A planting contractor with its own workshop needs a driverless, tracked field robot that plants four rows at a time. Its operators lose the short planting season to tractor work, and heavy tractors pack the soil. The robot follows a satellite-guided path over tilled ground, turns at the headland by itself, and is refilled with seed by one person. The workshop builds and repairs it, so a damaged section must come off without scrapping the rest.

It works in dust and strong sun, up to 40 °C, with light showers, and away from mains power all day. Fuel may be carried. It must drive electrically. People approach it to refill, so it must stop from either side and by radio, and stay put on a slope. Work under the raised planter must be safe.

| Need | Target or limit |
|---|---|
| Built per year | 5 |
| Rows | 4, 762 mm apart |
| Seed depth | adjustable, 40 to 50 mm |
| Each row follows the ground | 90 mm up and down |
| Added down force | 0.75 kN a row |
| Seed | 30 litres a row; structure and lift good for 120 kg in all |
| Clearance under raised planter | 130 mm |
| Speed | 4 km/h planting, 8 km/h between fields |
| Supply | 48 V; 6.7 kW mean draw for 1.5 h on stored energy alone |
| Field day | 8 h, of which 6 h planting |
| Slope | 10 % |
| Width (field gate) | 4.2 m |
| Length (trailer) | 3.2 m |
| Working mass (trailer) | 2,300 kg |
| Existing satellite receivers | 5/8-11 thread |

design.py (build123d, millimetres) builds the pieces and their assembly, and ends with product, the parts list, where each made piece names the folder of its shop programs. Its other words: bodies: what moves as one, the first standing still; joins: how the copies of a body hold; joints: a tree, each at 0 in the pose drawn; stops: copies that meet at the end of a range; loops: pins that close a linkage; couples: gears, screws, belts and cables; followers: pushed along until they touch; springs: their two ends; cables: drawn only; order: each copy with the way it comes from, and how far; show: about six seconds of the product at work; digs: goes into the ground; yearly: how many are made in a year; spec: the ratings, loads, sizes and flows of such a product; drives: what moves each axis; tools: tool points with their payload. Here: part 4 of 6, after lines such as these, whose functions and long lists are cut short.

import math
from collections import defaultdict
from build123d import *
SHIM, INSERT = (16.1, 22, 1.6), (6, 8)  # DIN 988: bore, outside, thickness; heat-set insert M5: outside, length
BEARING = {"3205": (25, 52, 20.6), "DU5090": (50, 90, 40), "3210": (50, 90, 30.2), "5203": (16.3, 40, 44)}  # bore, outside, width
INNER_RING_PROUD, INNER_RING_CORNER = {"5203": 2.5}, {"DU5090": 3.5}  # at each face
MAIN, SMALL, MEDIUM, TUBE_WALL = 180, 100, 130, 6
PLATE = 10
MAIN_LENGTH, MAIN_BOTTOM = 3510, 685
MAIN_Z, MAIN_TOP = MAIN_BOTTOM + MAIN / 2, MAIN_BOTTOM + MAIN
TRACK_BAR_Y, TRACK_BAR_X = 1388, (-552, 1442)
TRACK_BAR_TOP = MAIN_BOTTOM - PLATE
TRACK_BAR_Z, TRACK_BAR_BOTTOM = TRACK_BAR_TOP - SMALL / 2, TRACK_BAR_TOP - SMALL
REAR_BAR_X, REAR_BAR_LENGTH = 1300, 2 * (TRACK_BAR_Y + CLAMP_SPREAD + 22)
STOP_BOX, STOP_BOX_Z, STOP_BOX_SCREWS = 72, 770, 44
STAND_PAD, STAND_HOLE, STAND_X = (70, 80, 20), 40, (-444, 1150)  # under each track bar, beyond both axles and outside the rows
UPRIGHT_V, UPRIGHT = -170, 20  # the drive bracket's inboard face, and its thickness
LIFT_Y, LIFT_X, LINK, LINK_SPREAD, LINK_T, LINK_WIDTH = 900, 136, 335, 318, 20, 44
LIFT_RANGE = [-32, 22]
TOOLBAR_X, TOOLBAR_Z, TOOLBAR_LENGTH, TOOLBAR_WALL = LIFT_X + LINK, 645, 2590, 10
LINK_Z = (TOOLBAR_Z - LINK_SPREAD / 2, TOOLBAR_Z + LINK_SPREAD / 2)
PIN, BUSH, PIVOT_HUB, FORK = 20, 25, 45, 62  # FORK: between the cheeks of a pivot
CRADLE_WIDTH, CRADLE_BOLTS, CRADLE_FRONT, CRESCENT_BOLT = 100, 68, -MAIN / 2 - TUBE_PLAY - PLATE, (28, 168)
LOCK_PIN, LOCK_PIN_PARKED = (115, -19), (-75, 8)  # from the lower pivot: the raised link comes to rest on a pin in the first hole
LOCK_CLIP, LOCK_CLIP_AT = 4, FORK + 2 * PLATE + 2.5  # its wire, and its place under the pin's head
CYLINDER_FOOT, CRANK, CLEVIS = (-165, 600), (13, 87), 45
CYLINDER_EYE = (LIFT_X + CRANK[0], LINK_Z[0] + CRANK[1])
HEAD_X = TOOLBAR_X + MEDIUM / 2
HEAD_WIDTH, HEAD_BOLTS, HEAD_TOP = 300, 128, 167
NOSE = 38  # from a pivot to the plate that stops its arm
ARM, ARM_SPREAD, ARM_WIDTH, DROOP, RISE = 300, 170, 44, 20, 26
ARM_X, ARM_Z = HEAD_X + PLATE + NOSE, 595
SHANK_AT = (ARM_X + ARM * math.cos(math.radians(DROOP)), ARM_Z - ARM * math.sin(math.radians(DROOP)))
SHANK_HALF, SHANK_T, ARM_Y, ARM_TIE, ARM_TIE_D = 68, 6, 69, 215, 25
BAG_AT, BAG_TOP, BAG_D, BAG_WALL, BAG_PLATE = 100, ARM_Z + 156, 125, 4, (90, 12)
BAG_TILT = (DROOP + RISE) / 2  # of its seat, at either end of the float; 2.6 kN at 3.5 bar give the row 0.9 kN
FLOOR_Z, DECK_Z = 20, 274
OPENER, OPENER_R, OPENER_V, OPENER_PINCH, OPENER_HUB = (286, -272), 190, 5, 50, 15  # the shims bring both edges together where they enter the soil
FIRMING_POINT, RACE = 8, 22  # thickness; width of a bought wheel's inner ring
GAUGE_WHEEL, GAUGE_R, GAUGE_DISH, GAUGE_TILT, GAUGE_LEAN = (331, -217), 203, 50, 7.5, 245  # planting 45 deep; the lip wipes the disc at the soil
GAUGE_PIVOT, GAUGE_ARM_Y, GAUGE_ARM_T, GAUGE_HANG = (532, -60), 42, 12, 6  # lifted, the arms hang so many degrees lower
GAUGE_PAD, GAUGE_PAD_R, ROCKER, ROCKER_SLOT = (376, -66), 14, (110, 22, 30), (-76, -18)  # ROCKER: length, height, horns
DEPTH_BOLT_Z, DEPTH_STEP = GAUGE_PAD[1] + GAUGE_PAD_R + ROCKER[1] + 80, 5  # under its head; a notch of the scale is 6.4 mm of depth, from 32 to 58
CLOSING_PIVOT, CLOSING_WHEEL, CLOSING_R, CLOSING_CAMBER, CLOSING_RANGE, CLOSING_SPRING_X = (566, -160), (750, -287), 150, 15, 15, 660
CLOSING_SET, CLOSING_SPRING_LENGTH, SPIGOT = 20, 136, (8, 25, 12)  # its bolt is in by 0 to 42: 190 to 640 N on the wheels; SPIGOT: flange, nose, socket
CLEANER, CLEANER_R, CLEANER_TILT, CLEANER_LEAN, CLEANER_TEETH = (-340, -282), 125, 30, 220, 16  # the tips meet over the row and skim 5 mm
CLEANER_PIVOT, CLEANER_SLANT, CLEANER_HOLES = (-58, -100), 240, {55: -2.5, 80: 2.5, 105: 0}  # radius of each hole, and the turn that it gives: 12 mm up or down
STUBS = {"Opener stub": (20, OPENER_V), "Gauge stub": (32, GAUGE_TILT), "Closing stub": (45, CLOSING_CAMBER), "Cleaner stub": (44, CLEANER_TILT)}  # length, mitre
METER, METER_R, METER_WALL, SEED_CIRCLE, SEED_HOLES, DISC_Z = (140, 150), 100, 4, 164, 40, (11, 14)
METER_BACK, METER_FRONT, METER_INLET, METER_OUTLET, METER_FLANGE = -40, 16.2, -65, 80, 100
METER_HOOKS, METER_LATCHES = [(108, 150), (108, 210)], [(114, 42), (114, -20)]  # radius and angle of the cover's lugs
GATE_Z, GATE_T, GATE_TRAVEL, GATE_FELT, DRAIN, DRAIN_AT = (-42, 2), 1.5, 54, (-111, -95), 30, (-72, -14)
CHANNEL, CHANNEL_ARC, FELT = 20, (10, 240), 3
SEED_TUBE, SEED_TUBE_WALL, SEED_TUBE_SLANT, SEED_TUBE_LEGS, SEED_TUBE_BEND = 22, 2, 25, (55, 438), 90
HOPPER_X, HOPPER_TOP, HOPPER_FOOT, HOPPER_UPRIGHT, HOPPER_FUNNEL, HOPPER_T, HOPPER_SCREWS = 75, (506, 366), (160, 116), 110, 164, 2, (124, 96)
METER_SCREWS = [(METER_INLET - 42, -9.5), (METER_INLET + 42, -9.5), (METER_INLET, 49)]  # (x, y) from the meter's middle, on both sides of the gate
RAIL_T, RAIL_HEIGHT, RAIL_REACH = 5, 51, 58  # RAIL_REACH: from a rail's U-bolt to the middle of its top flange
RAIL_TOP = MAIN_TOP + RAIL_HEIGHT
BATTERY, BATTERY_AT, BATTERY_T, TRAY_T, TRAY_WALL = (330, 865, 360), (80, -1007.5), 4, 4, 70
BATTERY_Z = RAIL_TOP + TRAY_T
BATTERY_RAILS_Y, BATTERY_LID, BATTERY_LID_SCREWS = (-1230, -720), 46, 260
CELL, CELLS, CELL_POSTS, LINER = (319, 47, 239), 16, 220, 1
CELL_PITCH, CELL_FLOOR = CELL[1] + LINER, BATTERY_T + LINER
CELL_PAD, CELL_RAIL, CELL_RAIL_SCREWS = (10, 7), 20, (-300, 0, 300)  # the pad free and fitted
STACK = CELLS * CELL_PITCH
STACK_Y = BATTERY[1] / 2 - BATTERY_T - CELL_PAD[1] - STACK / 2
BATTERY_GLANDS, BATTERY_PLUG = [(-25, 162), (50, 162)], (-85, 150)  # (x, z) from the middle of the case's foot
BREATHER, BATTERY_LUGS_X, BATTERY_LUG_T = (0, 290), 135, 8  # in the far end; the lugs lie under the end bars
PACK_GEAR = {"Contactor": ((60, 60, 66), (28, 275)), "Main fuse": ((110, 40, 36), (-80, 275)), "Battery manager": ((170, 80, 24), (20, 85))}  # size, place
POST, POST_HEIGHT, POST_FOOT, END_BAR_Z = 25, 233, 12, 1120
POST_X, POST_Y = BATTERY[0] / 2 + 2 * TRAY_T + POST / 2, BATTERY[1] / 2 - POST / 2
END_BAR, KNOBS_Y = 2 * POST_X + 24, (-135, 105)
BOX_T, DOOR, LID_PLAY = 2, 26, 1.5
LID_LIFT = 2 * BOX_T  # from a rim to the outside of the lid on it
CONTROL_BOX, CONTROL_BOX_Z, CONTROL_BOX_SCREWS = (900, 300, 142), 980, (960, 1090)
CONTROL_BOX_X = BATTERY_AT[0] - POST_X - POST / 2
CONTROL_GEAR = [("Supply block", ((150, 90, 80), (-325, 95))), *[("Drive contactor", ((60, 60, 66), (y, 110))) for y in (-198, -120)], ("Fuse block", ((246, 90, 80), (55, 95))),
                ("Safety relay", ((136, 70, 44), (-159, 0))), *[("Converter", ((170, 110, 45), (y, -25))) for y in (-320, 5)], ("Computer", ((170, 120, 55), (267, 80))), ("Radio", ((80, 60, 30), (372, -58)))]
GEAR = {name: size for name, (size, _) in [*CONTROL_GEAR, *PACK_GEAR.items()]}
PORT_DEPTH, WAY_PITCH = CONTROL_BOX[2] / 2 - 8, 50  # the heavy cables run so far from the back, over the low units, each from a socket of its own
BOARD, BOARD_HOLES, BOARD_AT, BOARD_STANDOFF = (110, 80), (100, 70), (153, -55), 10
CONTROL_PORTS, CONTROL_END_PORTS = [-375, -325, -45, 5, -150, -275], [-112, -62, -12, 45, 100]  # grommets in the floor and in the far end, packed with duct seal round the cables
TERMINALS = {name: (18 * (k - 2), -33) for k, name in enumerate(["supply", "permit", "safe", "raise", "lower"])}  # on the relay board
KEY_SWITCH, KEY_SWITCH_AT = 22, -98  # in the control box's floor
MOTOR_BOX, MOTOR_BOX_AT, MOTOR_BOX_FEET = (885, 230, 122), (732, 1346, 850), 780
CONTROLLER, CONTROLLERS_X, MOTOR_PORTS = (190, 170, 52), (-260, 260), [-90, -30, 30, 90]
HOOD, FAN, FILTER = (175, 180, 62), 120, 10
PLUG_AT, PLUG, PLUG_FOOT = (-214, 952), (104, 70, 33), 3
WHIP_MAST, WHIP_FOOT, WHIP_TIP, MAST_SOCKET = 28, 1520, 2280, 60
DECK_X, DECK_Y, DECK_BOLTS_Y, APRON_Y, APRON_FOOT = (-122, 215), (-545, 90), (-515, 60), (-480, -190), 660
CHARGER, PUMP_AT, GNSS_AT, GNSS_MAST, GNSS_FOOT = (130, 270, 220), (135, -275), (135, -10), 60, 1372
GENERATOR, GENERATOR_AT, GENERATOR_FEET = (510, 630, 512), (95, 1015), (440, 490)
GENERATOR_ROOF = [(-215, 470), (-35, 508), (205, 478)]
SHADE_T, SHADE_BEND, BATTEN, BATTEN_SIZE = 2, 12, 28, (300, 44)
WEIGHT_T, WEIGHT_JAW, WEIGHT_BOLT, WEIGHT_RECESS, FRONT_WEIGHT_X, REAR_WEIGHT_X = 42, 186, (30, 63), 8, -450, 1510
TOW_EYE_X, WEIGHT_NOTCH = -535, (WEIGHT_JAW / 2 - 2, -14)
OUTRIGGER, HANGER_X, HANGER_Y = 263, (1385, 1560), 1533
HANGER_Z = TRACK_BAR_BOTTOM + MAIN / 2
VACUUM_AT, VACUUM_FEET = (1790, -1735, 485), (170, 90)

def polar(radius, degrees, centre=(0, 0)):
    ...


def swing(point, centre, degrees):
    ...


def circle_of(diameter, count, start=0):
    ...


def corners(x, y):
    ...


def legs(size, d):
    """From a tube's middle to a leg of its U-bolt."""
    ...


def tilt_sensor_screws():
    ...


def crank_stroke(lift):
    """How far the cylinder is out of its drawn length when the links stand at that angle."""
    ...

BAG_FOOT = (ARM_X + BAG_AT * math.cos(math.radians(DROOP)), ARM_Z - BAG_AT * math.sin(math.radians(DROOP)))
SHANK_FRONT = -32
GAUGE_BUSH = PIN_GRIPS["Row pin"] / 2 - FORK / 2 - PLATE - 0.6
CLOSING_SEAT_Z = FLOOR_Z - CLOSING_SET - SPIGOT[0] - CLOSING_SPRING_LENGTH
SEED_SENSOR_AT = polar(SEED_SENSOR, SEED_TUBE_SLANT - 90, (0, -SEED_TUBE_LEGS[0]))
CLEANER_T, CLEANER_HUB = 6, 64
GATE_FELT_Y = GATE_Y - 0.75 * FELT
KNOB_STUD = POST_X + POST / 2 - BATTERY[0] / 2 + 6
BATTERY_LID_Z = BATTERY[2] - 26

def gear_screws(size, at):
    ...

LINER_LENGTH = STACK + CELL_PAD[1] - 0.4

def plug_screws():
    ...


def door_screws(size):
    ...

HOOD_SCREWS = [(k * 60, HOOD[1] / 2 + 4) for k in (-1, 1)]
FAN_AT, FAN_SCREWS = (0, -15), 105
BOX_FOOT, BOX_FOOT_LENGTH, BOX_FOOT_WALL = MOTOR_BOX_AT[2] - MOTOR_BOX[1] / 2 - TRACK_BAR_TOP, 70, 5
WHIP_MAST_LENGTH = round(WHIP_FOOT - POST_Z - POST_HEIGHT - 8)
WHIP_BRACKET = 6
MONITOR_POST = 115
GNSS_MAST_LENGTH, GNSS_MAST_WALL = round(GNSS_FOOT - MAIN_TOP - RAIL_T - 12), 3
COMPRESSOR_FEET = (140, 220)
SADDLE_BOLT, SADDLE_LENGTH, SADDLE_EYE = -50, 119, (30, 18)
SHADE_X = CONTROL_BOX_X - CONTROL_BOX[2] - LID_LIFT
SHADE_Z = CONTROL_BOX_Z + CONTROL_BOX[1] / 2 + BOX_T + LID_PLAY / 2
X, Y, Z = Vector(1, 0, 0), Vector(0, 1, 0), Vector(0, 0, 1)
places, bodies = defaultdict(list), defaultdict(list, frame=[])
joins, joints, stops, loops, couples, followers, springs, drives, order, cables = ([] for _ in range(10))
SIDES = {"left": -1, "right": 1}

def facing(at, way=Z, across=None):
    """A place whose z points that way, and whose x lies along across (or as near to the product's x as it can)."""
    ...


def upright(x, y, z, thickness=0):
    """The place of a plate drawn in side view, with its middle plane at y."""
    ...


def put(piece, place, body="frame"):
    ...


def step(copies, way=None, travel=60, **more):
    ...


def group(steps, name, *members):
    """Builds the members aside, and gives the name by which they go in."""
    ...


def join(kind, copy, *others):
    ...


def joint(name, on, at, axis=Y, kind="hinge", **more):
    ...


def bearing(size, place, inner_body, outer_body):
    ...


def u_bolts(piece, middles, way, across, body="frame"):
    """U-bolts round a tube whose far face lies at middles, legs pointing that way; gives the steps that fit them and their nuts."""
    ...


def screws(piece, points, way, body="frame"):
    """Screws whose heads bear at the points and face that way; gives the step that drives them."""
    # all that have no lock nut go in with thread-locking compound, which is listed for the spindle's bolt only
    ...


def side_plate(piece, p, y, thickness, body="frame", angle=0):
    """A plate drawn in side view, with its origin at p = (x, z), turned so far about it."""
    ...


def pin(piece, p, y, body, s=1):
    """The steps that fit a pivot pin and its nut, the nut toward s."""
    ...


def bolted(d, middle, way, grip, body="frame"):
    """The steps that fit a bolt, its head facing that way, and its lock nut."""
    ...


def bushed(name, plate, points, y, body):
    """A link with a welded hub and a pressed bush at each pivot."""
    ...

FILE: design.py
def lay_lift():
    cheek_y = FORK / 2 + PLATE / 2
    bar, middle = put("Toolbar", upright(TOOLBAR_X, 0, TOOLBAR_Z), "toolbar"), (TOOLBAR_X, TOOLBAR_Z)
    bar_steps, late = [step(bar)], []
    for side, s in SIDES.items():
        y = s * LIFT_Y
        back, front = (put(piece, facing((x, y, MAIN_Z), X)) for piece, x in (("Cradle back", MAIN / 2), ("Cradle front", CRADLE_FRONT)))
        floor, crescent = put("Cradle floor", Pos(0, y, MAIN_BOTTOM)), side_plate("Cylinder lug", CYLINDER_FOOT, y, LINK_T)
        hangers = [side_plate("Lift hanger", (LIFT_X, LINK_Z[0]), y + k * cheek_y, PLATE) for k in (-1, 1)]
        join("weld", floor, back, front, crescent, *hangers)
        join("weld", back, *hangers)
        bolt = Vector(CYLINDER_FOOT[0] + CRESCENT_BOLT[0], y, CYLINDER_FOOT[1] + CRESCENT_BOLT[1])
        ears = [side_plate("Cradle ear", (bolt.X, bolt.Z), y + k * (LINK_T + PLATE) / 2, PLATE) for k in (-1, 1)]
        join("weld", front, crescent, *ears)
        cradle = group(order, f"{side} cradle", step(floor), step(back, X), step(front, -X), step(hangers, -Z, 220), step(crescent, -X), step(ears, -X), *bolted(16, bolt, Y * s, LINK_T + 2 * PLATE))
        order.extend([step(cradle, -Z, 300), *u_bolts("Main U-bolt", [(-MAIN / 2, y + k * CRADLE_BOLTS, MAIN_Z) for k in (-1, 1)], X, Z)])
        for k in (-1, 1):
            cheek = side_plate("Toolbar cheek", middle, y + s * k * cheek_y, PLATE, "toolbar")
            join("weld", bar, cheek)
            bar_steps.append(step(cheek, Y * s, 500))
        for level, z in zip(("lower", "upper"), LINK_Z):
            driven = (level, side) == ("lower", "left")
            body = joint("lift" if driven else f"{side} {level} link", "frame", (LIFT_X, y, z), -Y, range=LIFT_RANGE)
            plate = side_plate(f"{level.title()} link", (LIFT_X, z), y, LINK_T, body)
            fit = [step(group(order, f"{side} {level} link", *bushed(body, plate, [(LIFT_X, z), (TOOLBAR_X, z)], y, body)), X, 100), *pin("Pivot pin", (LIFT_X, z), y, "frame", s)]
            late += pin("Pivot pin", (TOOLBAR_X, z), y, "toolbar", s)
            if driven:
                joint("toolbar", body, (TOOLBAR_X, y, z), range=LIFT_RANGE)
            else:
                loops.append({"between": [body, "toolbar"], "at": (TOOLBAR_X, y, z), "axis": Y})
            if level == "lower":
                foot, eye = (Vector(x, y, z) for x, z in (CYLINDER_FOOT, CYLINDER_EYE))
                along = (eye - foot).normalized()
                barrel = joint(f"{side} cylinder", "frame", foot)
                piston = joint(f"{side} piston", barrel, eye, along, "slide", range=[crank_stroke(a) for a in LIFT_RANGE[::-1]])
                loops.append({"between": [piston, body], "at": eye, "axis": Y})
                cylinder = [put("Cylinder barrel", facing(foot, Y, along), barrel), put("Cylinder rod", facing(eye, Y, along), piston)]
                fit = [step(cylinder, -Z, 250), *pin("Cylinder pin", CYLINDER_FOOT, y, barrel, s), *fit, *pin("Cylinder pin", CYLINDER_EYE, y, piston, s)]
                if driven:  # both cylinders pull, at 140 bar and at the relief's 175, and the brake is their load-holding valves
                    drives.append({"joint": body, "by": cylinder, "rated": 2900, "peak": 3650, "speed": 14, "brake": True})
            elif s < 0:
                face = facing((LIFT_X, y + LINK_T / 2, z), Y)
                fit += [step(put("Tilt sensor", face, body), Y), screws("Cap screw M5x16", [(face * Pos(*p, 6)).position for p in tilt_sensor_screws()], Y, body)]
            order.extend(fit)
        parked = Vector(LIFT_X + LOCK_PIN_PARKED[0], y + s * (FORK / 2 + PLATE), LINK_Z[0] + LOCK_PIN_PARKED[1])
        stowed = joint(f"{side} lock pin", "frame", parked, slack=True)
        lock, cotter = put("Lock pin", facing(parked, Y * s), stowed), put("Lock clip", facing(parked - Y * (s * LOCK_CLIP_AT), Y), stowed)
        join("snap", lock, cotter)
        order.extend([step(lock, Y * s, 110), step(cotter, X, 50)])
    order.extend([step(group(order, "toolbar", *bar_steps), X, 300), *late])


def lay_row(name, y):
    steps = []
    at = lambda p, side=0: Vector(SHANK_AT[0] + p[0], y + side, SHANK_AT[1] + p[1])
    world = lambda p: (SHANK_AT[0] + p[0], SHANK_AT[1] + p[1])
    pair = lambda piece, p, outside, t, body, angle=0: [side_plate(piece, p, y + k * (outside - t / 2), t, body, angle) for k in (-1, 1)]
    lower = joint(f"{name} float", "toolbar", (ARM_X, y, ARM_Z), -Y, range=[0, DROOP + RISE], after={"lift": LIFT_RANGE[0]})
    upper = joint(f"{name} upper arms", "toolbar", (ARM_X, y, ARM_Z + ARM_SPREAD), -Y)
    shank_body = joint(f"{name} shank", lower, at((0, 0)))
    loops.append({"between": [upper, shank_body], "at": at((0, ARM_SPREAD)), "axis": Y})

    def hang(piece, stub_piece, plate, root, way, carrier, body, parts, shimmed=False):
        """A wheel on a stub that is welded to a plate: gives the stub, and the steps that fit shim, wheel and bolt."""
        side = Y * math.copysign(1, way.Y)
        stub, face = put(stub_piece, facing(root, way, side), carrier), root + way * STUBS[stub_piece][0]
        join("weld", plate, stub)
        shim = [step(put("Shim", facing(face, way), carrier), way, 20)] if shimmed else []
        end = facing(face + way * (SHIM[2] * shimmed), way)
        joint(body, carrier, end.position, way)
        return stub, [*shim, *parts(piece, end, carrier, body)]

    def bought_wheel(piece, end, carrier, body):
        way = end.z_axis.direction
        return [step([put(piece, end, body), put(f"{piece} race", end, carrier)], way, 70), screws("Hex bolt M16x40", [end.position + way * RACE], way, carrier)]

    def cleaner(piece, end, carrier, body):
        way, width, proud = end.z_axis.direction, BEARING["5203"][2], INNER_RING_PROUD["5203"]
        hub, wheel, rings = put("Cleaner hub", end, body), put(piece, end * Pos(0, 0, (width - CLEANER_T) / 2), body), bearing("5203", end, carrier, body)
        join("weld", hub, wheel)
        join("press", hub, rings[1])
        join("snap", hub, clip := put("Cleaner circlip", facing(end.position + way * proud, -way), body))
        return [step(group(steps, body, step(hub), step(wheel, way), step(rings, -way), step(clip, -way, 20)), way), screws("Hex bolt M16x60", [end.position + way * width], way, carrier)]

    def slanted(k, angle, toward):
        """The axis of a wheel on side k whose rim leans in toward that direction of the side view."""
        x, z = polar(math.sin(math.radians(angle)), toward)
        return Vector(x, k * math.cos(math.radians(angle)), z)

    # shank
    sides, tails = pair("Shank side", SHANK_AT, SHANK_HALF, SHANK_T, shank_body), pair("Tail plate", SHANK_AT, FORK / 2 + PLATE, PLATE, shank_body)
    floor, deck = put("Shank floor", Location(at((0, FLOOR_Z))), shank_body), put("Shank deck", Location(at((HOPPER_X, DECK_Z))), shank_body)
    front, stop = put("Shank front", facing(at((SHANK_FRONT + 6, 0)), X), shank_body), put("Tail stop", facing(at((CLOSING_PIVOT[0] - NOSE - PLATE, CLOSING_PIVOT[1])), X), shank_body)
    blade, point = side_plate("Opener blade", SHANK_AT, y, LINK_T, shank_body), side_plate("Firming point", SHANK_AT, y, FIRMING_POINT, shank_body)
    ears, mouth = pair("Cleaner ear", SHANK_AT, LINK_T / 2 + 0.1 + PLATE, PLATE, shank_body), at((METER[0] + METER_OUTLET, METER[1] - METER_R - METER_WALL - 3))
    chute, reach = put("Seed tube", Location(mouth), shank_body), side_plate("Cleaner arm", SHANK_AT, y, LINK_T, shank_body)
    join("weld", floor, *sides, *tails, blade, chute)
    join("weld", blade, point)
    join("weld", front, *sides, *ears)
    join("weld", deck, *sides)
    join("weld", stop, *tails)
    steps += [step(floor), step(chute, -Z), step(blade, -Z), step(point, -Z), step(tails, -Z), step(stop, -Z, 120), step(sides[0], -Y), step(sides[1], Y), step(front, -X), step(ears, -X), step(deck, Z)]
    wheels, late, cleaner_steps = [], [], [step(reach)]
    for side, k in SIDES.items():
        for piece, stub_piece, plate, p, way, parts, weldment in (("Opener disc", "Opener stub", blade, OPENER, slanted(k, OPENER_V, 180 + OPENER_PINCH), bought_wheel, steps),
                                                                  ("Cleaner wheel", "Cleaner stub", reach, CLEANER, slanted(k, CLEANER_TILT, CLEANER_LEAN), cleaner, cleaner_steps)):
            stub, fit = hang(piece, stub_piece, plate, at(p, k * LINK_T / 2), way, shank_body, f"{name} {side} {piece.lower()}", parts, plate == blade)
            weldment.append(step(stub, way))
            wheels += fit
    sensor = put("Seed sensor", Location(mouth + Vector(SEED_SENSOR_AT[0], 0, SEED_SENSOR_AT[1]), (0, -SEED_TUBE_SLANT, 0)), shank_body)
    join("snap", chute, sensor)
    behind, down = (Vector(x, 0, z) for x, z in (polar(26, SEED_TUBE_SLANT), polar(440, SEED_TUBE_SLANT - 90)))
    held = next(r for r, turn_by in CLEANER_HOLES.items() if not turn_by)
    steps += [step(sensor, path=[behind, down]), step(group(steps, f"{name} cleaner arm", *cleaner_steps), -X, 150),
              *bolted(16, at(CLEANER_PIVOT), -Y, LINK_T + 2 * PLATE + 0.2, shank_body), *bolted(12, at(polar(held, CLEANER_SLANT, CLEANER_PIVOT)), -Y, LINK_T + 2 * PLATE + 0.2, shank_body)]

    # gauge wheels, each on an arm of its own, under one rocker and one depth bolt
    pad = swing(GAUGE_PAD, GAUGE_PIVOT, GAUGE_HANG)[1]
    rocking = joint(f"{name} rocker", shank_body, at((GAUGE_PAD[0], pad)), Z, "slide", range=[0, GAUGE_PAD[1] - pad])
    rocker = put("Depth rocker", facing(at((GAUGE_PAD[0] - LINK_T / 2, pad + GAUGE_PAD_R)), X), rocking)
    depth = [step(put("Thin nut M16", Location(at((GAUGE_PAD[0], FLOOR_Z + PLATE))), shank_body), Z), screws("Hex bolt M16x80", [at((GAUGE_PAD[0], DEPTH_BOLT_Z))], Z, shank_body)]
    wheels.append(step(rocker, path=[(0, 0, ROCKER_SLOT[0] + 2 - pad - GAUGE_PAD_R), (0, -150, 0)]))
    gauge_arms = []
    for side, k in SIDES.items():
        body = joint(f"{name} {side} gauge arm", shank_body, at(GAUGE_PIVOT), range=[0, GAUGE_HANG])
        arm = side_plate("Gauge arm", world(GAUGE_PIVOT), y + k * (GAUGE_ARM_Y + GAUGE_ARM_T / 2), GAUGE_ARM_T, body, GAUGE_HANG)
        hub, bush = (put(piece, upright(*at(GAUGE_PIVOT, k * (FORK / 2 + PLATE + 0.3 + GAUGE_BUSH / 2))), body) for piece in ("Gauge hub", "Gauge bush"))
        way, root = slanted(k, GAUGE_TILT, GAUGE_LEAN + GAUGE_HANG), at(swing(GAUGE_WHEEL, GAUGE_PIVOT, GAUGE_HANG), k * (GAUGE_ARM_Y + GAUGE_ARM_T))
        stub, fit = hang("Gauge wheel", "Gauge stub", arm, root, way, body, f"{name} {side} gauge wheel", bought_wheel, True)
        join("weld", arm, hub)
        join("press", hub, bush)
        stops.append({"joint": body, "at": 0, "between": [arm, floor]})
        wheels.append(step(group(steps, body, step(arm), step(hub, Y * k), step(stub, way), step(bush, Y * k)), Y * k))
        gauge_arms.append(arm)
        late += fit
    wheels += pin("Row pin", world(GAUGE_PIVOT), y, shank_body)
    followers.append({"joint": rocking, "between": [rocker, *gauge_arms], "toward": -1})

    # closing wheels
    closing = joint(f"{name} closing arm", shank_body, at(CLOSING_PIVOT), -Y, range=[0, CLOSING_RANGE])
    arm = side_plate("Closing arm", world(CLOSING_PIVOT), y, LINK_T, closing)
    arm_steps = bushed(closing, arm, [world(CLOSING_PIVOT)], y, closing)
    for side, k in SIDES.items():
        way = slanted(k, CLOSING_CAMBER, 270)
        stub, fit = hang("Closing wheel", "Closing stub", arm, at(CLOSING_WHEEL, k * LINK_T / 2), way, closing, f"{name} {side} closing wheel", bought_wheel)
        arm_steps.insert(1, step(stub, way))
        late += fit
    seat, cup = at((CLOSING_SPRING_X, CLOSING_SEAT_Z)), at((CLOSING_SPRING_X, FLOOR_Z - CLOSING_SET))
    coil_copy = put("Closing spring", Location(seat), shank_body)
    springs.append({"copy": coil_copy, "from": [shank_body, seat + Z * CLOSING_SPRING_LENGTH], "to": [closing, seat]})
    stops.extend({"joint": closing, "at": angle, "between": [arm, stop]} for angle in (0, CLOSING_RANGE))
    steps += [step(put("Thin nut M12", Location(at((CLOSING_SPRING_X, FLOOR_Z + PLATE))), shank_body), Z), screws("Hex bolt M12x70", [cup + Z * (70 - SPIGOT[2])], Z, shank_body),
              step(put("Spring spigot", facing(cup, -Z), shank_body), -Z), step(coil_copy, -Z), step(group(steps, closing, *arm_steps), -Z, 200), *pin("Pivot pin", world(CLOSING_PIVOT), y, shank_body), *wheels, *late]

    # seed meter and seed box
    centre = upright(*at(METER))
    meter = joint(f"{name} meter", shank_body, at(METER))
    in_meter = lambda points, z: [(centre * Pos(*p, z)).position for p in points]
    motor = [put("Meter motor", centre, shank_body), put("Meter shaft", centre, meter)]
    drives.append({"joint": meter, "by": motor, "rated": 4, "peak": 10, "speed": 360})
    cover, felt = put("Meter cover", centre, shank_body), put("Vacuum seal", centre * Pos(0, 0, METER_FRONT - FELT), shank_body)
    join("glue", cover, felt)
    cover_set = group(steps, f"{meter} cover", step(cover), step(felt, Y))
    housing, latches = put("Meter housing", centre, shank_body), [polar(*lug_at) for lug_at in METER_LATCHES]
    inserts, plug = [put("Insert M5", centre * Pos(*p, METER_FRONT), shank_body) for p in latches], put("Drain plug", Location(in_meter([(DRAIN_AT[0], -METER_R - METER_WALL - 2)], DRAIN_AT[1])[0]), shank_body)
    sliding = joint(f"{name} gate", shank_body, at((HOPPER_X, DECK_Z)), X, "slide", range=[0, GATE_TRAVEL])
    gate, pad = put("Seed gate", centre, sliding), put("Gate felt", centre * Plane.ZX.offset(GATE_FELT_Y).location, shank_body)
    joints[-1]["holds_by"] = [pad, gate]
    stops.extend({"joint": sliding, "at": end, "between": [gate, housing]} for end in (0, GATE_TRAVEL))
    join("press", housing, *inserts, plug)
    join("glue", housing, pad)
    meter_set = group(steps, meter, step(housing), step(inserts, -Y, 20), step(motor, Y), screws("Cap screw M4x10", in_meter(circle_of(32, 2), METER_BACK + METER_WALL), -Y, shank_body), step(pad, Z), step(gate, Z))
    # disc and cover go in and out between the side plates, by hand
    by_hand = [step(put("Seed disc", centre, meter), path=[(0, -35, 0), (280, 0, 0)]), screws("Thumb screw M4x16", in_meter([(0, 0)], DISC_Z[1]), -Y, meter),
               step(cover_set, path=[(8.5, 0, 0), (0, -8, 0), (280, 0, 0)]), screws("Thumb screw M5x10", in_meter(latches, METER_FRONT + 3), -Y, shank_body), step(plug, -Z, 40)]
    foot = at((HOPPER_X, DECK_Z + SHANK_T + 4))
    base = put("Hopper floor", Location(foot - Z * 4), shank_body)
    walls = [put(piece, Location(foot, (0, 0, 90 * k)), shank_body) for k, piece in enumerate(("Hopper end", "Hopper side") * 2)]
    join("weld", base, *walls)
    for a, b in zip(walls, walls[1:] + walls[:1]):
        join("weld", a, b)
    hopper = group(steps, f"{name} seed box", step(base), *[step(wall, way) for wall, way in zip(walls, (X, Y, -X, -Y))])
    top = facing(foot + Z * (HOPPER_FUNNEL + HOPPER_UPRIGHT + HOPPER_T), -Z)
    lid, trim = put("Hopper lid", top, shank_body), put("Lid trim", top, shank_body)
    join("glue", lid, trim)
    for wall in walls:
        join("rests", lid, wall)  # the trim's bulb grips the box with about 100 N
    steps += [step(meter_set, X, 260), step(hopper, Z), screws("Hex bolt M6x10", [foot + Vector(p) for p in corners(*HOPPER_SCREWS)], Z, shank_body),
              screws("Tapping screw 4.8x25", [foot + Vector(METER[0] + x - HOPPER_X, side) for x, side in METER_SCREWS], Z, shank_body), *depth, *by_hand]

    # head, parallel arms and air bag
    head, cheeks = put("Head plate", facing((HEAD_X, y, TOOLBAR_Z), X), "toolbar"), pair("Head cheek", (ARM_X, ARM_Z), SHANK_HALF, PLATE, "toolbar")
    cap, bag = put("Bag cap", Pos(BAG_FOOT[0], y, BAG_TOP), "toolbar"), put("Air bag", Pos(BAG_FOOT[0], y, BAG_FOOT[1]), "toolbar")
    join("weld", head, *cheeks)
    join("weld", cap, *cheeks)
    bag_seat = Location((BAG_FOOT[0], y, BAG_FOOT[1]), (0, BAG_TILT, 0))
    springs.append({"copy": bag, "from": ["toolbar", (BAG_FOOT[0], y, BAG_TOP)], "to": [lower, (bag_seat * Pos(0, 0, BAG_PLATE[1])).position]})
    unit = []
    shank_set, shank_pins = group(unit, shank_body, *steps), []
    unit += (step(head), step(cheeks, X), step(cap, Z), step([bag, put("Air bag foot", bag_seat, lower)], -Z), step(put("Lock nut M12", Pos(BAG_FOOT[0], y, BAG_TOP + SHANK_T), "toolbar"), Z, 26))
    for body, z, way in ((lower, ARM_Z, Vector(0.3, 0, -1)), (upper, ARM_Z + ARM_SPREAD, X)):
        arms = pair("Parallel arm", (ARM_X, z), ARM_Y + PLATE, PLATE, body, -DROOP)
        pivots = [(ARM_X, z), polar(ARM, -DROOP, (ARM_X, z))]
        x, height = polar(ARM_TIE, -DROOP, (ARM_X, z))
        tie = put("Bag seat", bag_seat, body) if body == lower else put("Arm tie", upright(x, y, height), body)
        join("weld", tie, *arms)
        bushes = [[put("Arm bush", upright(px, y + k * (ARM_Y + PLATE / 2), pz), body) for px, pz in pivots] for k in (-1, 1)]
        for arm, two in zip(arms, bushes):
            join("press", arm, *two)
        arm_set = group(unit, body, step(tie), step(arms[0], -Y), step(arms[1], Y), step(bushes[0], -Y), step(bushes[1], Y))
        unit += [step(arm_set, way.normalized(), 260), *pin("Row pin", pivots[0], y, "toolbar")]
        shank_pins += pin("Row pin", pivots[1], y, shank_body)
        if body == lower:
            unit.append(screws("Hex bolt M10x16", [(bag_seat * Pos(0, 0, -SHANK_T)).position], -bag_seat.z_axis.direction, lower))
            stops.extend({"joint": lower, "at": angle, "between": [arms[0], head]} for angle in (0, DROOP + RISE))
    way_out = [(0, -math.copysign(30, y), 0), (0, 0, -360), (0, -math.copysign(50, y), 0), (0, 0, -700)]  # from below, past the track motor
    order.extend([step(group(order, name, *unit, step(shank_set, X, 800), *shank_pins), path=way_out), *u_bolts("Row U-bolt", [(TOOLBAR_X - MEDIUM / 2, y + k * HEAD_BOLTS, TOOLBAR_Z) for k in (-1, 1)], X, Z, "toolbar"),
                  step(group(order, f"{name} lid", step(lid), step(trim, -Z)), Z)])
    return meter


def lay_track_bar_fittings(bar, s):
    """What is welded to a track bar: feet for the motor box, pads for the stands, and the outrigger for the rear weight."""
    feet = [put("Box foot", upright(MOTOR_BOX_AT[0] + k * MOTOR_BOX_FEET / 2, s * TRACK_BAR_Y, TRACK_BAR_TOP + BOX_FOOT / 2)) for k in (-1, 1)]
    outrigger = put("Outrigger", upright(TRACK_BAR_X[1] - SMALL / 2, s * (TRACK_BAR_Y - SMALL / 2 + OUTRIGGER / 2), TRACK_BAR_BOTTOM - SMALL / 2))
    hanger = put("Weight hanger", facing((sum(HANGER_X) / 2, s * HANGER_Y, HANGER_Z), X))
    lug = put("Weight lug", facing(rear_weight(s) + Vector(WEIGHT_T / 2 + UPRIGHT * (s > 0), 0, WEIGHT_BOLT[0]), X * -s, Z))
    pads = [put("Stand pad", Pos(x, s * TRACK_BAR_Y, TRACK_BAR_BOTTOM - STAND_PAD[2])) for x in STAND_X]
    join("weld", bar, *feet, *pads, outrigger)
    join("weld", hanger, outrigger, lug)
    steps = [step(feet, Z), step(pads, -Z), step(outrigger, -Z), step(hanger, Z), step(lug, Y * s)]
    if s > 0:
        join("weld", bar, eye := put("Tow eye", facing((TOW_EYE_X, TRACK_BAR_Y - SMALL / 2, TRACK_BAR_Z), X, -Y)))
        steps.append(step(eye, -Y))
    else:
        join("weld", hanger, shelf := put("Vacuum shelf", Location(VACUUM_AT)))
        steps.append(step(shelf, X))
    return steps


def rear_weight(s):
    return Vector(REAR_WEIGHT_X, s * (HANGER_Y + MEDIUM / 2), HANGER_Z + MAIN / 2 - WEIGHT_JAW / 2)

COMPRESSOR_AT = Vector(REAR_BAR_X, 0, MAIN_BOTTOM + SMALL + SHANK_T)


def lay_rear_bar_fittings(bar):
    join("weld", bar, plate := put("Compressor plate", Location(COMPRESSOR_AT - Z * SHANK_T)))
    return [step(plate, Z)]


def lay_ballast():
    def hang(at, handle, away, way):
        return [step(put("Weight", facing(at, handle.cross(away), handle)), way, 200), screws("Hex bolt M16x50", [at + handle * WEIGHT_BOLT[0] + away * WEIGHT_BOLT[1] - X * (WEIGHT_T / 2 - WEIGHT_RECESS)], -X)]

    seat = Vector(FRONT_WEIGHT_X, TRACK_BAR_Y, TRACK_BAR_TOP + PLATE)
    saddle, lug = put("Weight saddle", Location(seat - Z * PLATE)), put("Weight lug", facing(seat + Vector(WEIGHT_T / 2, WEIGHT_BOLT[0], 0), X))
    eye = put("Saddle eye", facing(seat + Vector(SADDLE_BOLT - 20, legs(SMALL, 12) + 35, -PLATE), X))
    join("weld", saddle, lug, eye)
    order.extend([step(group(order, "front weight", step(saddle), step(lug, Z), step(eye, Y), *hang(seat, Y, Z, -X)), Z, 200), *u_bolts("Track bar U-bolt", [(seat.X + SADDLE_BOLT, seat.Y, TRACK_BAR_BOTTOM)], Z, Y)])
    for s in SIDES.values():
        order.extend(hang(rear_weight(s), Z, Y * s, Y * s))


def lay_gear(table, place, thickness, path=None):
    """Units on a panel, screwed through it from behind; place is the panel's inner face."""
    way, units = place.z_axis.direction, [put(name, place * Pos(*at)) for name, (_, at) in table]
    return [step(units, path=path) if path else step(units, way, 90), screws("Cap screw M5x12", [(place * Pos(*p, -thickness)).position for _, (size, at) in table for p in gear_screws(size, at)], -way)]


def clinch(sheet, points, way):
    """Gives the step that presses nuts into a sheet, from that side."""
    nuts = [put("Clinch nut M6", facing(at, way)) for at in points]
    join("press", sheet, *nuts)
    return step(nuts, way, 12)


def sealed(lid_piece, gasket_piece, place):
    """The steps that stick a gasket into its lid."""
    lid, gasket = put(lid_piece, place), put(gasket_piece, place)
    join("glue", lid, gasket)
    return [step(lid), step(gasket, place.z_axis.direction)]


LEAD_PLUG_AT = facing((62, -1535, 975), (0.25, -0.1, -1))


def lay_battery():
    foot = Vector(*BATTERY_AT, BATTERY_Z)
    tray_copy, rails = put("Battery tray", Location(foot - Z * TRAY_T)), [put("Battery rail", Pos(0, y, MAIN_TOP)) for y in BATTERY_RAILS_Y]
    posts = [put("Battery post", Location(foot + Vector(*p, POST_FOOT))) for p in corners(2 * POST_X, 2 * POST_Y)]
    bar_z = POST_FOOT + POST_HEIGHT - POST / 2
    bars = [put("Battery side bar", Location(foot + Vector(k * POST_X, 0, bar_z))) for k in (-1, 1)]
    socket_at, arm_at = foot + Vector(POST_X + 6, -POST_Y, POST_FOOT + POST_HEIGHT), foot + Vector(POST_X + POST / 2, KNOBS_Y[1] + 40, bar_z)
    socket, arm = put("Mast socket", Location(socket_at)), put("Monitor post", Location(arm_at))
    join("weld", tray_copy, *rails, *posts)
    join("weld", bars[0], *posts[:2])
    join("weld", bars[1], *posts[2:], arm)
    join("weld", posts[2], socket)
    rack = group(order, "battery rack", step(tray_copy), step(rails, -Z), step(posts[:2], -X), step(posts[2:], X), step(bars, Z), step(socket, Z), step(arm, X))
    order.extend([step(rack, Z, 100), *u_bolts("Deck U-bolt", [(0, y, MAIN_BOTTOM) for y in BATTERY_RAILS_Y], Z, X)])

    near, far = foot.Y - BATTERY[1] / 2, foot.Y + BATTERY[1] / 2
    shell, walls = put("Battery shell", Location(foot)), [put("Battery side", facing(foot + X * x, X)) for x in (-BATTERY[0] / 2, BATTERY[0] / 2 - BATTERY_T)]
    bulkhead, pad = put("Cell bulkhead", facing(foot + Vector(0, STACK_Y - STACK / 2, BATTERY_T), -Y)), put("Cell pad", facing((foot.X, far - BATTERY_T, foot.Z + BATTERY_T), -Y))
    lid_screws = {k: [foot + Vector(j * BATTERY_LID_SCREWS / 2, k * BATTERY[1] / 2, BATTERY_LID_Z) for j in (-1, 1)] for k in (-1, 1)}
    join("weld", shell, *walls, bulkhead)
    join("weld", bulkhead, *walls)
    join("glue", shell, pad)
    mirrored = [(name, (size, (-x, z))) for name, (size, (x, z)) in PACK_GEAR.items()]
    *glands, lead = [Vector(foot.X + x, near, foot.Z + z) for x, z in [*BATTERY_GLANDS, BATTERY_PLUG]]
    breather = Vector(foot.X + BREATHER[0], far, foot.Z + BREATHER[1])
    lugs = [[put("Battery lug", facing((foot.X + j * BATTERY_LUGS_X - k * BATTERY_LUG_T / 2, end, END_BAR_Z - POST / 2 - 0.5), X * k, Y * k)) for j in (-1, 1)] for k, end in ((-1, near), (1, far))]
    join("weld", shell, *lugs[0], *lugs[1])
    steps = [step(shell), step(bulkhead, Z), step(walls[0], -X), step(walls[1], X), step(lugs[0], -Y), step(lugs[1], Y), step(pad, -Y),
             step(put("Signal gland", facing(lead, -Y)), -Y), step(put("Signal gland nut", facing(lead + Y * BATTERY_T, Y)), Y, 20),
             *[clinch(shell, [p - Y * (k * BATTERY_T) for p in lid_screws[k]], Y * -k) for k in (-1, 1)],
             step([put("Gland", facing(p, -Y)) for p in glands], -Y), step([put("Gland nut", facing(p + Y * BATTERY_T, Y)) for p in glands], Y, 20),
             *lay_gear(mirrored, facing((foot.X, near + BATTERY_T, foot.Z), Y, -X), BATTERY_T, [(0, 12, 0), (0, 0, 400)])]
    start, floor = foot.Y + STACK_Y - STACK / 2, foot.Z + CELL_FLOOR
    first, top, lined = start + LINER + CELL[1] / 2, floor + CELL[2] + 10, start + LINER_LENGTH / 2
    steps += [step(put("Floor liner", facing((foot.X + CELL[0] / 2 + LINER, lined - BATTERY_T / 2, floor - LINER), Z, Y)), Z, 380),
              step([put("Side liner", facing((foot.X + k * CELL[0] / 2, lined, floor), X * k, Y * k)) for k in (-1, 1)], Z, 380)]
    for k in range(CELLS):
        steps += [step(put("Cell separator", facing((foot.X, start + LINER + k * CELL_PITCH, floor), -Y)), Z, 380),
                  step(put("Cell", Location((foot.X, first + k * CELL_PITCH, floor), (0, 0, 180 * (k % 2)))), Z, 380)]
    for k in (-1, 1):
        rail_at = foot + Vector(k * (BATTERY[0] / 2 - BATTERY_T - CELL_RAIL / 2), STACK_Y, CELL_FLOOR + CELL[2] + CELL_RAIL / 2)
        steps += [step(put("Cell rail", Location(rail_at)), path=[(-k * 8, 0, 0), (0, 0, 130)]), screws("Hex bolt M6x16", [(foot.X + k * BATTERY[0] / 2, rail_at.Y + y, rail_at.Z) for y in CELL_RAIL_SCREWS], X * k)]
    post_x = lambda k: foot.X + CELL_POSTS / 2 * (-1) ** k
    ends = [Vector(post_x(1), first + k * CELL_PITCH, top) for k in (0, CELLS - 1)]
    steps += [step([put("Busbar", Pos(post_x(k), first + (k + 0.5) * CELL_PITCH, top)) for k in range(CELLS - 1)], Z, 130), step([put("Cell lug", Location(p, (0, 0, 90))) for p in ends], Z, 130),
              screws("Hex bolt M8x16", [(post_x(j), first + k * CELL_PITCH, top + 4) for k in range(CELLS) for j in (0, 1)], Z),
              step(put("Breather", facing(breather, Y)), Y), step(put("Signal gland nut", facing(breather - Y * BATTERY_T, -Y)), -Y, 20),
              step(group(order, "battery lid", *sealed("Battery lid", "Battery gasket", facing(foot + Z * (BATTERY[2] + LID_LIFT), -Z, Y))), Z),
              *[screws("Hex bolt M6x10", [p + Y * (k * (BOX_T + LID_PLAY / 2)) for p in lid_screws[k]], Y * k) for k in (-1, 1)]]
    front_shade = lay_control_box(foot.Y)
    join("rests", shell, tray_copy)
    order.append(step(group(order, "battery", *steps), Z, 300))
    for s in (-1, 1):
        middle = Vector(foot.X, foot.Y + s * (BATTERY[1] + POST) / 2, END_BAR_Z)
        order.extend([step(put("Battery end bar", Location(middle)), path=[(0, 20, 0), (0, 0, 260)] if s > 0 else [(0, -80, 0)]), step([put("Bar lever", facing(middle + Vector(k * POST_X, s * POST / 2, 0), Y * s, X * k)) for k in (-1, 1)], Y * s, 50)])
    order.extend(step([put("Clamp knob", facing(foot + Vector(k * (BATTERY[0] / 2 + KNOB_STUD), y, bar_z), X * k)) for y in KNOBS_Y], X * k, 40) for k in (-1, 1))
    order.extend([front_shade, step(put("Lead plug", LEAD_PLUG_AT, joint("lead plug", "frame", LEAD_PLUG_AT.position, LEAD_PLUG_AT.z_axis.direction, slack=True)), -Y)])

    # radio mast, monitor and sunshade
    whip = socket_at + Z * (8 + WHIP_MAST_LENGTH)
    order.extend([step(put("Whip mast", Location(socket_at + Z * 8)), Z, 70), step(put("Mast lever", facing(socket_at + Vector(WHIP_MAST / 2 + 20, 0, MAST_SOCKET / 2 + 4), X, -Y)), X, 30),
                  step(put("Whip bracket", Location(whip)), Z), step(put("Whip", Location(whip + Z * WHIP_BRACKET)), Z, 30), step(put("Stub antenna", Location(whip + Vector(-115, 0, WHIP_BRACKET))), Z, 30),
                  step(put("Monitor", Location(arm_at + Vector(MONITOR_POST - 20, 0, POST / 2))), X), screws("Hex bolt M8x40", [arm_at + Vector(MONITOR_POST - 20, 0, -POST / 2)], -Z)])
    lid = foot + Z * (BATTERY[2] + LID_LIFT)
    battens, shade = [put("Shade batten", Location(lid + Y * y)) for y in (-370, 370)], put("Top shade", Location(lid + Vector(-30, 30, BATTEN)))
    join("glue", shade, *battens)
    for batten in battens:
        join("rests", batten, "Battery lid-1")
    order.append(step(group(order, "top shade", step(shade), step(battens, -Z)), -X + Z * 0.2, 500))


def lay_enclosure(name, size, back, ports, end_ports=()):
    """Gives the steps that fit out the box, those of its door, the door's place, and the steps that screw it on."""
    box, along = put(f"{name} box", back), back.x_axis.direction  # its folded corners are closed with seam sealer
    local = lambda *p: (back * Pos(*p)).position
    grommets = [put("Grommet", Location(local(x, -size[1] / 2, size[2] / 2 - 8))) for x in ports]
    end_grommets = [put("Grommet", facing(local(-size[0] / 2, y, size[2] / 2 - 8), back.x_axis.direction)) for y in end_ports]
    join("snap", box, *grommets, *end_grommets)
    front = back * Location((0, 0, size[2] + LID_LIFT), (0, 180, 0))
    at_end = lambda k, out: [local(k * (size[0] / 2 + out), y, size[2] - DOOR / 2) for y in door_screws(size)]
    fitting = [step(box), step(grommets, -Z, 20), *[step(copy, -along, 20) for copy in end_grommets], *[clinch(box, at_end(k, -BOX_T), along * -k) for k in (-1, 1)]]
    return fitting, sealed(f"{name} door", f"{name} gasket", front), front, [screws("Hex bolt M6x10", at_end(k, BOX_T + LID_PLAY / 2), along * k) for k in (-1, 1)]


def lay_control_box(y):
    back = facing((CONTROL_BOX_X, y, CONTROL_BOX_Z), -X, -Y)
    steps, door_steps, _, shut = lay_enclosure("Control", CONTROL_BOX, back, [-p for p in CONTROL_PORTS], CONTROL_END_PORTS)
    board = back * Pos(-BOARD_AT[0], BOARD_AT[1])
    pillars = [put("Standoff", board * Pos(*p)) for p in corners(*BOARD_HOLES)]
    join("press", "Control box-1", *pillars)
    plug_at = Vector(PLUG_AT[0], y - CONTROL_BOX[0] / 2 - PLUG_FOOT, PLUG_AT[1])
    switch = Vector(CONTROL_BOX_X - CONTROL_BOX[2] / 2 + 8, y + KEY_SWITCH_AT, CONTROL_BOX_Z - CONTROL_BOX[1] / 2)
    steps += [step(put("Key switch", facing(switch, -Z)), -Z), step(put("Key switch nut", Location(switch + Z * BOX_T)), Z, 40), step(pillars, X, 20), *lay_gear([(name, (size, (-a, b))) for name, (size, (a, b)) in CONTROL_GEAR], back * Pos(0, 0, BOX_T), BOX_T),
              step(put("Relay board", board * Pos(0, 0, BOARD_STANDOFF)), -X, 150), screws("Cap screw M3x8", [(board * Pos(*p, BOARD_STANDOFF + 1.6)).position for p in corners(*BOARD_HOLES)], -X),
              step([put("Plug", facing(plug_at, -Y)), put("Battery plug", facing(plug_at + X * PLUG[0], -Y, -X))], -Y), screws("Cap screw M6x50", [plug_at + Vector(x, -PLUG[2], 0) for x, _ in plug_screws()], -Y),
              step([put("Lock nut M6", facing(plug_at + Vector(x, PLUG_FOOT + BOX_T, 0), Y)) for x, _ in plug_screws()], Y, 16)]
    join("glue", "Control door-1", shade := put("Front shade", Pos(SHADE_X, y + 30, SHADE_Z)))  # it is taped and tied on
    order.extend([step(group(order, "control box", *steps), -X, 100), screws("Hex bolt M8x20", [(CONTROL_BOX_X - BOX_T, y + k * POST_Y, z) for k in (-1, 1) for z in CONTROL_BOX_SCREWS], -X),
                  step(group(order, "control door", *door_steps), -X), *shut])
    return step(shade, -X + Z * 0.3, 200)


def lay_motor_box(s):
    x, y, z = MOTOR_BOX_AT
    back = facing((x, s * y, z), Y * s, X * -s)
    steps, door_steps, front, shut = lay_enclosure("Motor", MOTOR_BOX, back, MOTOR_PORTS)
    for at in CONTROLLERS_X:  # their sockets face each other
        steps += lay_gear([("Motor controller", (CONTROLLER, (0, 0)))], back * Location((at, 0, BOX_T), (0, 0, -math.copysign(90, at))), BOX_T)
    local = lambda *p: (front * Pos(*p)).position
    # open-cell filter foam lies over the fan's inlet and the slots
    inlet, outlets = put("Fan filter", front * Pos(*FAN_AT, -FILTER)), [put("Vent filter", back * Pos(k * MOTOR_BOX_FEET / 2, 0, BOX_T)) for k in (-1, 1)]
    join("glue", steps[0]["put"][0], *outlets)
    join("glue", door_steps[0]["put"][0], inlet)
    steps.append(step(outlets, Y * s, 140))
    door_set = group(order, f"motor door {s:+}", *door_steps, step(inlet, Y * s), step(put("Fan", front * Pos(*FAN_AT, BOX_T)), Y * -s),
                     screws("Cap screw M4x12", [local(FAN_AT[0] + a, FAN_AT[1] + b, 0) for a, b in corners(FAN_SCREWS, FAN_SCREWS)[::3]], Y * s),
                     step(put("Vent hood", front * Rot(0, 180, 0)), Y * s), screws("Tapping screw 4.2x13", [local(*p, -1.5) for p in HOOD_SCREWS], Y * s))
    feet = [Vector(x + k * MOTOR_BOX_FEET / 2, s * TRACK_BAR_Y + j * 18, z - MOTOR_BOX[1] / 2) for k in (-1, 1) for j in (-1, 1)]
    order.extend([step(group(order, f"motor box {s:+}", *steps), Y * s, 200),
                  screws("Hex bolt M8x20", [p + Z * BOX_T for p in feet], Z), step([put("Lock nut M8", facing(p - Z * BOX_FOOT_WALL, -Z)) for p in feet], -Z, 16), step(door_set, Y * s), *shut])
    end = facing((MAIN / 2 + STOP_BOX / 2, s * MAIN_LENGTH / 2, STOP_BOX_Z), Y * s)
    order.extend([step([put("Stop box", end), put("Stop button", end)], X), screws("Cap screw M5x16", [(MAIN / 2 + 8, s * (MAIN_LENGTH - STOP_BOX) / 2, STOP_BOX_Z + k * STOP_BOX_SCREWS / 2) for k in (-1, 1)], X)])
    order[-1]["travel"] = 90


def lay_power_units():
    top = MAIN_TOP + RAIL_T
    deck, mast, stud = put("Deck", Pos(0, 0, MAIN_TOP)), put("GNSS mast", Pos(*GNSS_AT, top)), put("GNSS stud", Pos(*GNSS_AT, top + GNSS_MAST_LENGTH))
    join("weld", mast, deck, stud)
    charger = Vector(DECK_X[0], sum(APRON_Y) / 2, APRON_FOOT)
    order.extend([step(group(order, "deck", step(deck), step(mast, Z), step(stud, Z)), Z, 250), *u_bolts("Deck U-bolt", [(0, y, MAIN_BOTTOM) for y in DECK_BOLTS_Y], Z, X),
                  step(put("Pump unit", Pos(*PUMP_AT, top)), Z), screws("Hex bolt M8x20", [(PUMP_AT[0], PUMP_AT[1] + k * 41, MAIN_TOP) for k in (-1, 1)], -Z),
                  step(put("Charger", Location(charger)), -X), screws("Hex bolt M8x16", [charger + Vector(RAIL_T, k * 110, 22) for k in (-1, 1)], X),
                  step(put("Camera", Location(charger + Vector(-CHARGER[0] / 2, 0, CHARGER[2]))), Z, 20),
                  step([put(piece, Pos(*GNSS_AT, top + GNSS_MAST_LENGTH + 12)) for piece in ("GNSS receiver", "GNSS dome")], Z, 30),
                  step(put("Compressor", Location(COMPRESSOR_AT)), Z), screws("Hex bolt M8x20", [COMPRESSOR_AT + Vector(*p, -SHANK_T) for p in corners(*COMPRESSOR_FEET)], -Z),
                  step([put(f"Vacuum {part}", Location(VACUUM_AT)) for part in ("drum", "lid", "head")], X, 100), screws("Hex bolt M8x20", [Vector(VACUUM_AT) + Vector(*p, -RAIL_T) for p in corners(*VACUUM_FEET)], -Z)])
    foot = Vector(*GENERATOR_AT, RAIL_TOP)
    rails_y = [foot.Y + k * GENERATOR_FEET[1] / 2 - RAIL_REACH - 4 for k in (-1, 1)]
    order.extend([step([put("Generator rail", Pos(0, y, MAIN_TOP)) for y in rails_y], Z), *u_bolts("Deck U-bolt", [(0, y, MAIN_BOTTOM) for y in rails_y], Z, X),
                  step([put(f"Generator {part}", Location(foot)) for part in ("cage", "engine", "muffler", "tank", "panel", "sockets")], Z, 100),
                  screws("Hex bolt M8x20", [foot + Vector(*p, -RAIL_T) for p in corners(*GENERATOR_FEET)], -Z)])
    join("glue", "Generator tank-1", shade := put("Generator shade", Location(foot)))  # it is taped and strapped on
    x, z = GENERATOR_ROOF[0]
    order.append(step(shade, Vector(1, 0, 0.38).normalized(), 300, turn={"at": foot + Vector(x, 0, z), "axis": -Y, "angle": 8}))


# ================================================================ cables and hoses
ORANGE, BLACK_SHEATH = "#f57a1e rubber", "black rubber"
POWER, MAIN_LEAD = 22, 20  # 2 x 35 or 3 x 25 mm2, for 150 A; 120 mm2 in silicone, for 500 A
AIR_BOW, LEAD_BOW = 240, 180  # over their lanes on the toolbar
HOSE_KNEE = 100  # from a meter's spigot to where its hose turns up between seed box and rear bar
HANGER_DETOUR = (64, 26)  # back and down: behind the lift's hangers and under its upper link
taken = defaultdict(int)


def cable(d, finish, *way, bend=4):
    """A cable through corners, each rounded to so many diameters as its legs allow; a body's name holds for the corners after it."""
    body, points = "frame", []
    for item in way:
        if isinstance(item, str):
            body = item
        else:
            points.append((body, Vector(item)))
    spans = [b - a for (_, a), (_, b) in zip(points, points[1:])]
    need = [0] + [bend * d * math.tan(math.radians(a.get_angle(b)) / 2) for a, b in zip(spans, spans[1:])] + [0]
    share = [min(1, span.length / (a + b + 1e-6)) for span, a, b in zip(spans, need, need[1:])]
    cut = [n * min(a, b) for n, a, b in zip(need, [1] + share, share + [1])]
    through = []
    for k, span in enumerate(spans):
        heading = span.normalized()
        for body, at in ((points[k][0], points[k][1] + heading * cut[k]), (points[k + 1][0], points[k + 1][1] - heading * cut[k + 1])):
            if not through or (at - through[-1][1]).length > 1:
                through.append([body, at, heading])
    cables.append({"d": d, "finish": finish, "through": through})


def tie(*points):
    start = (Vector(points[0]) + Vector(points[-1])) / 2
    cable(3, "black plastic", start, *points, start + (Vector(points[-1]) - start).normalized() * 2)


def on(piece, x=0, y=0, z=0, copy=1):
    """A point of a piece, where its copy lies."""
    return (places[piece][copy - 1] * Pos(x, y, z)).position


def in_box(y, z, depth=PORT_DEPTH):
    """A point in the control box, so far from its back."""
    return Vector(CONTROL_BOX_X - depth, BATTERY_AT[1] + y, CONTROL_BOX_Z + z)


def next_free(opening, radius, count):
    """The next place for a lead in a socket or a grommet: the middle, then round it."""
    taken[opening] += 1
    return polar(radius, 360 * taken[opening] / count) if taken[opening] > 1 else (0, 0)


def socket(piece, k, lead, copy=1, row=-1, aside=(0, 0)):
    """One of a cased unit's sockets, and the point so far in front of it."""
    x, y, z = {**GEAR, "Motor controller": CONTROLLER}[piece]
    return [on(piece, k * x / 3.5 + aside[0], row * (y / 2 + 8 + out), z / 2 - 2 + aside[1], copy) for out in (0, lead)]


def way_of(piece, y):
    """The socket of a busbar block that lies so far along the box."""
    (_, height, _), (_, z) = dict(CONTROL_GEAR)[piece]
    return in_box(y, z - height / 2 - 8)


def floor_port(k, inside, outside):
    y, depth = next_free(("floor", k), 11.5, 7)
    at = in_box(CONTROL_PORTS[k] + y, -CONTROL_BOX[1] / 2, PORT_DEPTH + depth)
    return [at + Z * inside, at - Z * outside]


def end_port(k, inside, outside):
    z, depth = next_free(("end", k), 11.5, 8)
    at = in_box(CONTROL_BOX[0] / 2, CONTROL_END_PORTS[k] + z, PORT_DEPTH + depth)
    return [at - Y * inside, at + Y * outside]


def loom(start, end):
    """A signal lead's way between two places in the control box, in a lane of its own along the floor."""
    row, column = divmod(taken["loom"], 6)
    taken["loom"] += 1
    lane = in_box(0, -141 + 7 * row, 10 + 7 * column)
    return [*start, *[Vector(lane.X, p[-1].Y, lane.Z) for p in (start, end)], *end[::-1]]


def lead(piece, k, copy=1):
    """A signal lead's end in a unit of the control box."""
    return socket(piece, k, 14, copy, aside=next_free((piece, k, copy), 0.17 * GEAR[piece][2], 6))


def terminal(name):
    x, y = TERMINALS[name]
    return [on("Relay board", x, y - 4, 6), on("Relay board", x, y - 24, 6)]


def out_at_end(k, outside):
    inner, outer = end_port(k, 30, outside)
    return [outer, inner, Vector(inner.X + 36, inner.Y, CONTROL_BOX_Z + 12)]


def out_at_floor(outside):
    inner, outer = floor_port(4, 72, outside)
    return [outer, inner, inner + Vector(36, -44, 0)]


def wire_battery():
    gland = [Vector(BATTERY_AT[0] + x, BATTERY_AT[1] - BATTERY[1] / 2, BATTERY_Z + z) for x, z in [*BATTERY_GLANDS, BATTERY_PLUG]]
    first, last = (on("Cell lug", 0, -40, 10.5, copy) for copy in (1, 2))
    cable(MAIN_LEAD, ORANGE, first, first + X * 45, first + Vector(45, -62, 0), first + Vector(45, -62, -70), *socket("Main fuse", 1, 55)[::-1])
    cable(MAIN_LEAD, ORANGE, *socket("Main fuse", -1, 40), *socket("Contactor", 1, 30)[::-1])
    cable(MAIN_LEAD, ORANGE, *socket("Contactor", -1, 60), gland[1] + Y * 30, gland[1] - Y * 20)
    cable(MAIN_LEAD, ORANGE, last, last + X * 40, last + Vector(40, -80, 40), gland[0] + Vector(0, 72, 140), gland[0] + Y * 72, gland[0] - Y * 20)
    cable(6, BLACK_SHEATH, *socket("Battery manager", -1, 4), on("Battery manager", -70, -60, 45), on("Battery manager", -120, -40, 50), on("Battery manager", -120, 215, 50), on("Cell", 60, 0, CELL[2] + 40), on("Cell", -60, 0, CELL[2] + 40, CELLS), on("Cell", -60, 0, CELL[2], CELLS))
    cable(5, BLACK_SHEATH, *socket("Battery manager", 0, 4), on("Battery manager", 0, -58, 50), *socket("Contactor", 0, 90)[::-1])
    cable(6, BLACK_SHEATH, *socket("Main fuse", 0, 20), on("Main fuse", 0, -60, 56), on("Battery manager", 85, -70, 56), *socket("Battery manager", 1, 20)[::-1])
    switch, (inner, outer) = on("Key switch", 0, 0, -38), floor_port(4, 85, 70)
    cable(9, BLACK_SHEATH, *socket("Battery manager", 1, 4), on("Battery manager", 75, -58, 45), gland[2] + Y * 50, gland[2] - Y * 62, on("Lead plug", z=-75), "lead plug", on("Lead plug"))
    cable(9, BLACK_SHEATH, "lead plug", on("Lead plug"), "frame", on("Lead plug", z=80), (-30, -1500, 885), (-125, -1490, 885), (-150, -1480, 770), outer, inner, switch + Z * 47, switch)
    cable(5, BLACK_SHEATH, *loom([switch + X * 6, switch + Vector(6, 0, 30), switch + Vector(40, 10, 30)], lead("Computer", 1)))  # the battery manager's bus
    cable(7, BLACK_SHEATH, *loom([switch - Y * 6, switch + Vector(0, -6, 24), switch + Vector(36, -26, 24)], lead("Converter", 1)))
    for k, z in enumerate((-17, 17)):
        tail, nose = on("Battery plug", -PLUG[0] / 2, z, PLUG[2] / 2), on("Plug", -PLUG[0] / 2, z, PLUG[2] / 2)
        cable(MAIN_LEAD, ORANGE, gland[k] - Y * 20, gland[k] - Y * 110, (185 + 35 * k, -1675 - 5 * k, 915), (150 + 25 * k, -1650 + 12 * k, 868 + 12 * k), (70, -1510 + 12 * k, 893 + 22 * (1 - k)), tail + Vector(75, 8, 0), tail + X * 25, tail - X * 15)
        cable(MAIN_LEAD, ORANGE, nose + X * 15, nose - X * (84 - 26 * k), (-350 + 35 * k, -1452 - 10 * k, 715), floor_port(1 - k, 0, 115)[1], way_of("Supply block", CONTROL_PORTS[1 - k]))
